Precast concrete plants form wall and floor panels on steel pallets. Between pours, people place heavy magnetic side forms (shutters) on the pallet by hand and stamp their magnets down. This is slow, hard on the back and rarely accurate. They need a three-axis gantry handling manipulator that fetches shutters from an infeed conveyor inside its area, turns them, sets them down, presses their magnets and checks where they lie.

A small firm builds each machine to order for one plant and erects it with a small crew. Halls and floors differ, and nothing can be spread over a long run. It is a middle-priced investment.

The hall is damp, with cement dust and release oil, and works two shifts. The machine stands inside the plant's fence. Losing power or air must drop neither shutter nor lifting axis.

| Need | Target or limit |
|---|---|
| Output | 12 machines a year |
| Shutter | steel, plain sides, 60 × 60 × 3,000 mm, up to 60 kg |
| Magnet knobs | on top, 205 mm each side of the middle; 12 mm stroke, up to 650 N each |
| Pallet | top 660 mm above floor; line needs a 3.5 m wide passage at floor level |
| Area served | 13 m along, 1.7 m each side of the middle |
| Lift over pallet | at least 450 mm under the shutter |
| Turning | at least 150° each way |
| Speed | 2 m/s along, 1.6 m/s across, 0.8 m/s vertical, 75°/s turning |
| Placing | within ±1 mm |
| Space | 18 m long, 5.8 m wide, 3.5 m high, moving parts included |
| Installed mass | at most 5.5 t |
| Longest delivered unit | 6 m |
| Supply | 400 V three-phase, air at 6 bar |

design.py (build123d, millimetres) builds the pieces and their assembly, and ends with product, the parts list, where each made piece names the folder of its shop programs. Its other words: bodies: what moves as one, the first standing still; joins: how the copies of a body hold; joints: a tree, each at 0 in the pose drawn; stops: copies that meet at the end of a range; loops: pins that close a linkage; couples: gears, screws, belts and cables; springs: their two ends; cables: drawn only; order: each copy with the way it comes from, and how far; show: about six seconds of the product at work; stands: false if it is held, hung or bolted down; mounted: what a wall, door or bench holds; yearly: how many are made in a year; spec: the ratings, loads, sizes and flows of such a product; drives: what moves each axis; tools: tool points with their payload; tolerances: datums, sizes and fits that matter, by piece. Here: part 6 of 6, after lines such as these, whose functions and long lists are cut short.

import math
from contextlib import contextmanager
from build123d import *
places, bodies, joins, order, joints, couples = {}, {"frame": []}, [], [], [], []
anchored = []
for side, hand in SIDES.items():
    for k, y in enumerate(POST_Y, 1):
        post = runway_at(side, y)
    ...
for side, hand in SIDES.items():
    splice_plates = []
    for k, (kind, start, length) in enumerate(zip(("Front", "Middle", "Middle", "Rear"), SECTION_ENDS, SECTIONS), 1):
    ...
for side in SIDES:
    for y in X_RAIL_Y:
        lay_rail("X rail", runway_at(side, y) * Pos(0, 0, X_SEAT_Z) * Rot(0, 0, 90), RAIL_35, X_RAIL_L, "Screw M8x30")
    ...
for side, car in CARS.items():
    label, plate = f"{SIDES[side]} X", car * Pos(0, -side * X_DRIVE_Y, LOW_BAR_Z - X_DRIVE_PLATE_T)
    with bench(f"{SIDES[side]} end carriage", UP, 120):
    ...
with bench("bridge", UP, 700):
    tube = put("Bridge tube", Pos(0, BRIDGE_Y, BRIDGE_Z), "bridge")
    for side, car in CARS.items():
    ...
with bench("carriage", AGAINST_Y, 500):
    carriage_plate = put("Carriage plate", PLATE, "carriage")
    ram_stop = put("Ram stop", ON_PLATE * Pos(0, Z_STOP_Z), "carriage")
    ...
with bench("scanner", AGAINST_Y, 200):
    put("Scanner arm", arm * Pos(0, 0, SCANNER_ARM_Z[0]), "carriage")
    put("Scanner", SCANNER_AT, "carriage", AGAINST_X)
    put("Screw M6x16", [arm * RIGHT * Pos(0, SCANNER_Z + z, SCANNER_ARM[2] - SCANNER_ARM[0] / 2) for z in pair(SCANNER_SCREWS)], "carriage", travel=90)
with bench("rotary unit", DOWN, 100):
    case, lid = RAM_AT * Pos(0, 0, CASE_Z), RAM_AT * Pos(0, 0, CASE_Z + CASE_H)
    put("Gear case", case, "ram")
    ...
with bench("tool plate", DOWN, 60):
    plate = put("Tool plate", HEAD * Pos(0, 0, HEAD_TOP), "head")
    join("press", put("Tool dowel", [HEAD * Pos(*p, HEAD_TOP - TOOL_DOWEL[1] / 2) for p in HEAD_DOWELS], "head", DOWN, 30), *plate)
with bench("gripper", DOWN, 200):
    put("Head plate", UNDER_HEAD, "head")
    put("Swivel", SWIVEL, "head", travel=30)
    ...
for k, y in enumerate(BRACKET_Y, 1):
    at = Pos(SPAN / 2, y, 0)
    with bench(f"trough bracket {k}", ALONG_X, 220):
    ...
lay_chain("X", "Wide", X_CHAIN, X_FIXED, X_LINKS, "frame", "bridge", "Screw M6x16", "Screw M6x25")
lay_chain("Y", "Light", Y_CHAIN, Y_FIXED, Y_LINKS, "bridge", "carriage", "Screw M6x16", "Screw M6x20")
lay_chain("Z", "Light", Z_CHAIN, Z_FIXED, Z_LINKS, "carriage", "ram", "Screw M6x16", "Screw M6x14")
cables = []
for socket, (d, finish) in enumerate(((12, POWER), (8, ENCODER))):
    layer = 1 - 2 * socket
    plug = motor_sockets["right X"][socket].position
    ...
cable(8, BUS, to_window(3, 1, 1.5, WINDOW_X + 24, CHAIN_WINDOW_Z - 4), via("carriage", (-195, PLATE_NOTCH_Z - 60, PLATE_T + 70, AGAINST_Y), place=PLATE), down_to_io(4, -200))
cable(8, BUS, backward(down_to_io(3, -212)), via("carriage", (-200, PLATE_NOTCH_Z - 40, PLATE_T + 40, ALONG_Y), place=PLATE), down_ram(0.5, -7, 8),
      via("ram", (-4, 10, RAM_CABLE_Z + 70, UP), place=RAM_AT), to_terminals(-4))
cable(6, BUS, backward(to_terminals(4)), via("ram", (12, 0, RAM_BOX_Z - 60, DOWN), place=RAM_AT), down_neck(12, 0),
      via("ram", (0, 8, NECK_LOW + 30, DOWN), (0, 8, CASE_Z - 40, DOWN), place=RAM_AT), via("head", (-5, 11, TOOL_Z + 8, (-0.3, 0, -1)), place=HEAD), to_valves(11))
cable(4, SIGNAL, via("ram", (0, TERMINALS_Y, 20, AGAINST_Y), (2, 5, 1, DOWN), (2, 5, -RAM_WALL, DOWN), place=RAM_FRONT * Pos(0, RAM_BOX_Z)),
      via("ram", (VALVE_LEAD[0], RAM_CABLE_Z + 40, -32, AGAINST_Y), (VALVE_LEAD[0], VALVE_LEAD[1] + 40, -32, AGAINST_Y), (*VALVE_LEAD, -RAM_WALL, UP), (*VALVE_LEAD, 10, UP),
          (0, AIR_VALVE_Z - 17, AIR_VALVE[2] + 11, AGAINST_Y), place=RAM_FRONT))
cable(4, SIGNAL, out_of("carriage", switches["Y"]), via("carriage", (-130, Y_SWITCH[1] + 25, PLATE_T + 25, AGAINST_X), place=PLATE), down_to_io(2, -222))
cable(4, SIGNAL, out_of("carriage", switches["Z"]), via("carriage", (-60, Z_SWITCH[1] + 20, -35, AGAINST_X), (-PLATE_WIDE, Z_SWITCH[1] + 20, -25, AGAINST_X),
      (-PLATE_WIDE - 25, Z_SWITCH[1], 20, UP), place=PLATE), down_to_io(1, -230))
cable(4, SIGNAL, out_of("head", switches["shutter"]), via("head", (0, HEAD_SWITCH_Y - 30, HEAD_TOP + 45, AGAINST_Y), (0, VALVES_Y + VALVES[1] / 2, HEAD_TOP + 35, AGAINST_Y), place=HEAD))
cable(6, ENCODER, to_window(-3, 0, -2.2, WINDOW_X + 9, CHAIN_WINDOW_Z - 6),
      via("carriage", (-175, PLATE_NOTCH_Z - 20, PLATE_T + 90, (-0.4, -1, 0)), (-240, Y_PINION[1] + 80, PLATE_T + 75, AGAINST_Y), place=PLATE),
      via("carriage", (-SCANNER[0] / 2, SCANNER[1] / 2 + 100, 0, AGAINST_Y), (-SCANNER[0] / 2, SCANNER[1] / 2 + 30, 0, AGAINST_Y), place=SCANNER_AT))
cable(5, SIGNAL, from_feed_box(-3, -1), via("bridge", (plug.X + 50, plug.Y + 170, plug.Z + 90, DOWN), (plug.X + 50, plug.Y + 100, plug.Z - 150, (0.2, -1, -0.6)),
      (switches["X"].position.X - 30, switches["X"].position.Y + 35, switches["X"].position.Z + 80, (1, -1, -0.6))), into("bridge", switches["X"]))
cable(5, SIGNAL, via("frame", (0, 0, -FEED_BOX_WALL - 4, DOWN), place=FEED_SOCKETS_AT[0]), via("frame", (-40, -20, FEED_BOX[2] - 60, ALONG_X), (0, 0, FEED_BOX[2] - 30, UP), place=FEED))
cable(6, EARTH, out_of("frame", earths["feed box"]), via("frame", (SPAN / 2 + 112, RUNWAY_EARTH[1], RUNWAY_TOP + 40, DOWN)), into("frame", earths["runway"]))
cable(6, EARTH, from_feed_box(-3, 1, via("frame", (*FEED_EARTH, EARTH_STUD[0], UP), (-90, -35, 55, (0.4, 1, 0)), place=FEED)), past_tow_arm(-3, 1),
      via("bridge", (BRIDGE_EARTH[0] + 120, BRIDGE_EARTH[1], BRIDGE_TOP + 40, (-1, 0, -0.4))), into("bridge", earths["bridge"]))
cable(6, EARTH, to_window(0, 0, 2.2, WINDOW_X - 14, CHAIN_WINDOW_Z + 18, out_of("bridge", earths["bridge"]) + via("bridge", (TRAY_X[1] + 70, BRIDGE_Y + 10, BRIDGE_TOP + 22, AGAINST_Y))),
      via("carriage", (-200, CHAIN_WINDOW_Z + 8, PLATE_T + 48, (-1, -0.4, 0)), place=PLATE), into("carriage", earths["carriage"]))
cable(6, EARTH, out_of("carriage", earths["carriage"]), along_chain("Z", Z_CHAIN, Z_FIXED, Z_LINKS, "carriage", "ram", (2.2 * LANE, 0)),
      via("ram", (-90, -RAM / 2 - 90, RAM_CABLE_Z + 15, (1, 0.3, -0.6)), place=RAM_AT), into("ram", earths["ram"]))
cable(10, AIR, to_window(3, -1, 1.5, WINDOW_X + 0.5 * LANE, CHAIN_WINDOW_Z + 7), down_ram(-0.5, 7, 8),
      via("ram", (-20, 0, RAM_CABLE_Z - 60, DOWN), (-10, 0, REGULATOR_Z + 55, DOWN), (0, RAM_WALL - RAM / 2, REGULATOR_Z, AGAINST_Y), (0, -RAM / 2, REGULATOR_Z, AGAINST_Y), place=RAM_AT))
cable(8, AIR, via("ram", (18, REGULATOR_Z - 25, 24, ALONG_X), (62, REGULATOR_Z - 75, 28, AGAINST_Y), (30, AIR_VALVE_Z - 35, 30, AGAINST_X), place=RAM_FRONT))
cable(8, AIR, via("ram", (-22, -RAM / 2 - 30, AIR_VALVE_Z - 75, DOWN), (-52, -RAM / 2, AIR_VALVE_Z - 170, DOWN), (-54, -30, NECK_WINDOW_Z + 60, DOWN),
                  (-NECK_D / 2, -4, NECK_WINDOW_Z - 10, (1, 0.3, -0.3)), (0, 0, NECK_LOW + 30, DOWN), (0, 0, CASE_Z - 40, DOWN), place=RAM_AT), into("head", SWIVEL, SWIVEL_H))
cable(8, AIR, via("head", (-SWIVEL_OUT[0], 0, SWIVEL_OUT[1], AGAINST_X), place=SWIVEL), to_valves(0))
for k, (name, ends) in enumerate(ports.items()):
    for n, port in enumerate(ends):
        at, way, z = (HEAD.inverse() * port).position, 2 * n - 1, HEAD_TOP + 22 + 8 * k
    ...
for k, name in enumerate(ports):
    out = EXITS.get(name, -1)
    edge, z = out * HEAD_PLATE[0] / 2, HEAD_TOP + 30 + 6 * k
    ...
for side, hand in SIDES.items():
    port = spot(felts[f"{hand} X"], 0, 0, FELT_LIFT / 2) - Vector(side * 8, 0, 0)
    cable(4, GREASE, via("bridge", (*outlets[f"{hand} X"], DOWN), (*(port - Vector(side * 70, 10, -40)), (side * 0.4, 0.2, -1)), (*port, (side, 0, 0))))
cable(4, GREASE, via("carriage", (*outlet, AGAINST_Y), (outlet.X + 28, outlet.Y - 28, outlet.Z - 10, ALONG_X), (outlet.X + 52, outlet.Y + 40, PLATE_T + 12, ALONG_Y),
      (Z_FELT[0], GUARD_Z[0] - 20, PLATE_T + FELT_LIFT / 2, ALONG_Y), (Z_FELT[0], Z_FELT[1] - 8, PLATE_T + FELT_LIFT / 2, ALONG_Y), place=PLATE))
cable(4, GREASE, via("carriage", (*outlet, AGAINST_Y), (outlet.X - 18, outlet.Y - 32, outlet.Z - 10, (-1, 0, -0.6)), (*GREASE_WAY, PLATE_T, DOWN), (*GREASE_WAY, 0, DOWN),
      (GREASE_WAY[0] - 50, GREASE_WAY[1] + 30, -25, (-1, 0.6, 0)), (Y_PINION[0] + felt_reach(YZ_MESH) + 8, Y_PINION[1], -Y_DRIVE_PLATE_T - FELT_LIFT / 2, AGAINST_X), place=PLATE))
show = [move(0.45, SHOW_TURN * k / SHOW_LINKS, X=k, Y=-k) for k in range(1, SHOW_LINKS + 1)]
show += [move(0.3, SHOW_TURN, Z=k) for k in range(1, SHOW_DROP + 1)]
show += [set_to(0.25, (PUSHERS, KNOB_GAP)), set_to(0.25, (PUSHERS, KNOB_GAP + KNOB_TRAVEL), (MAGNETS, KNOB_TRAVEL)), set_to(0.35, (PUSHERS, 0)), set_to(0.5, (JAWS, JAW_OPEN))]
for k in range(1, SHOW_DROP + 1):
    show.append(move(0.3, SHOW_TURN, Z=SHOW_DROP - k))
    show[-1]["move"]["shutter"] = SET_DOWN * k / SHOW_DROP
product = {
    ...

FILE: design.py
    # The controller stands in a cabinet of its own; everything from it ends on the feed box's 13 sockets, its earth stud and its air coupling.
    # 400 V 3~, fused at 32 A in the cabinet: five servo drivers on one 560 V bus, each with its own overload and short-circuit trip.
    #   Left X, right X and Z: 7 A, 21 A peak, 4 x 2.5 mm2 (orange, 12 mm).
    #   Y: 4.5 A, 14 A peak, and C: 1.6 A, 5 A peak, 4 x 1.5 mm2 (orange, 10 mm). The fourth core earths each motor.
    # Earth: 10 mm2 from the cabinet to the feed box's stud; 6 mm2 (green-yellow) from there to the right runway, and to bridge, carriage
    #   and ram. The plant's earth goes to a screw in each end stop, whose joint with the runway is left bare.
    # 24 V, 10 A for the brakes: one output of each driver, 1 A at most, on a pair in the motor's power cable.
    # 10 V, 0.15 A from each driver to its absolute encoder (green, 8 mm), which also carries the winding's thermistor.
    # 24 V, fused at 4 A, and the safe fieldbus (grey, 8 and 6 mm): IO block with the Y and Z cam switches (black, 4 mm), then the node in
    #   the ram's box, which switches the soft-start valve and reads its pressure switch (black, 4 mm), then the valve terminal with the
    #   shutter sensor (black, 4 mm) and the four cylinder sensors (black, 3 mm). The Z driver feels the pallet by its torque.
    # 48 V, 0.3 A over Ethernet (green, 6 mm) from the controller's switch to the scanner.
    # 24 V stop circuit: the stop button and the X cam switch (black, 5 mm) go to the cabinet's safety controller. The button, or an axis
    #   that is too fast on its cam, takes the drivers' torque off, drops the main contactor, lets the brakes close and exhausts the air.
    # The racks lie open: the robot works inside the plant's fence, whose gates and stop buttons go to the same controller.
    # Air at 6 bar (blue): regulator, soft-start valve, swivel, valve terminal; check valves and rod locks keep the jaws shut if it fails.
    "cables": cables,
    "order": order,
    "show": show,
    "stands": False,
    "mounted": anchored,
    "tolerances": {"together": [["Bridge foot", "Foot spacer"], ["Foot spacer", "Top bar"], ["Bridge foot", "Top bar"]]},
    "spec": {"grams": 4650000, "volts": 400},
}
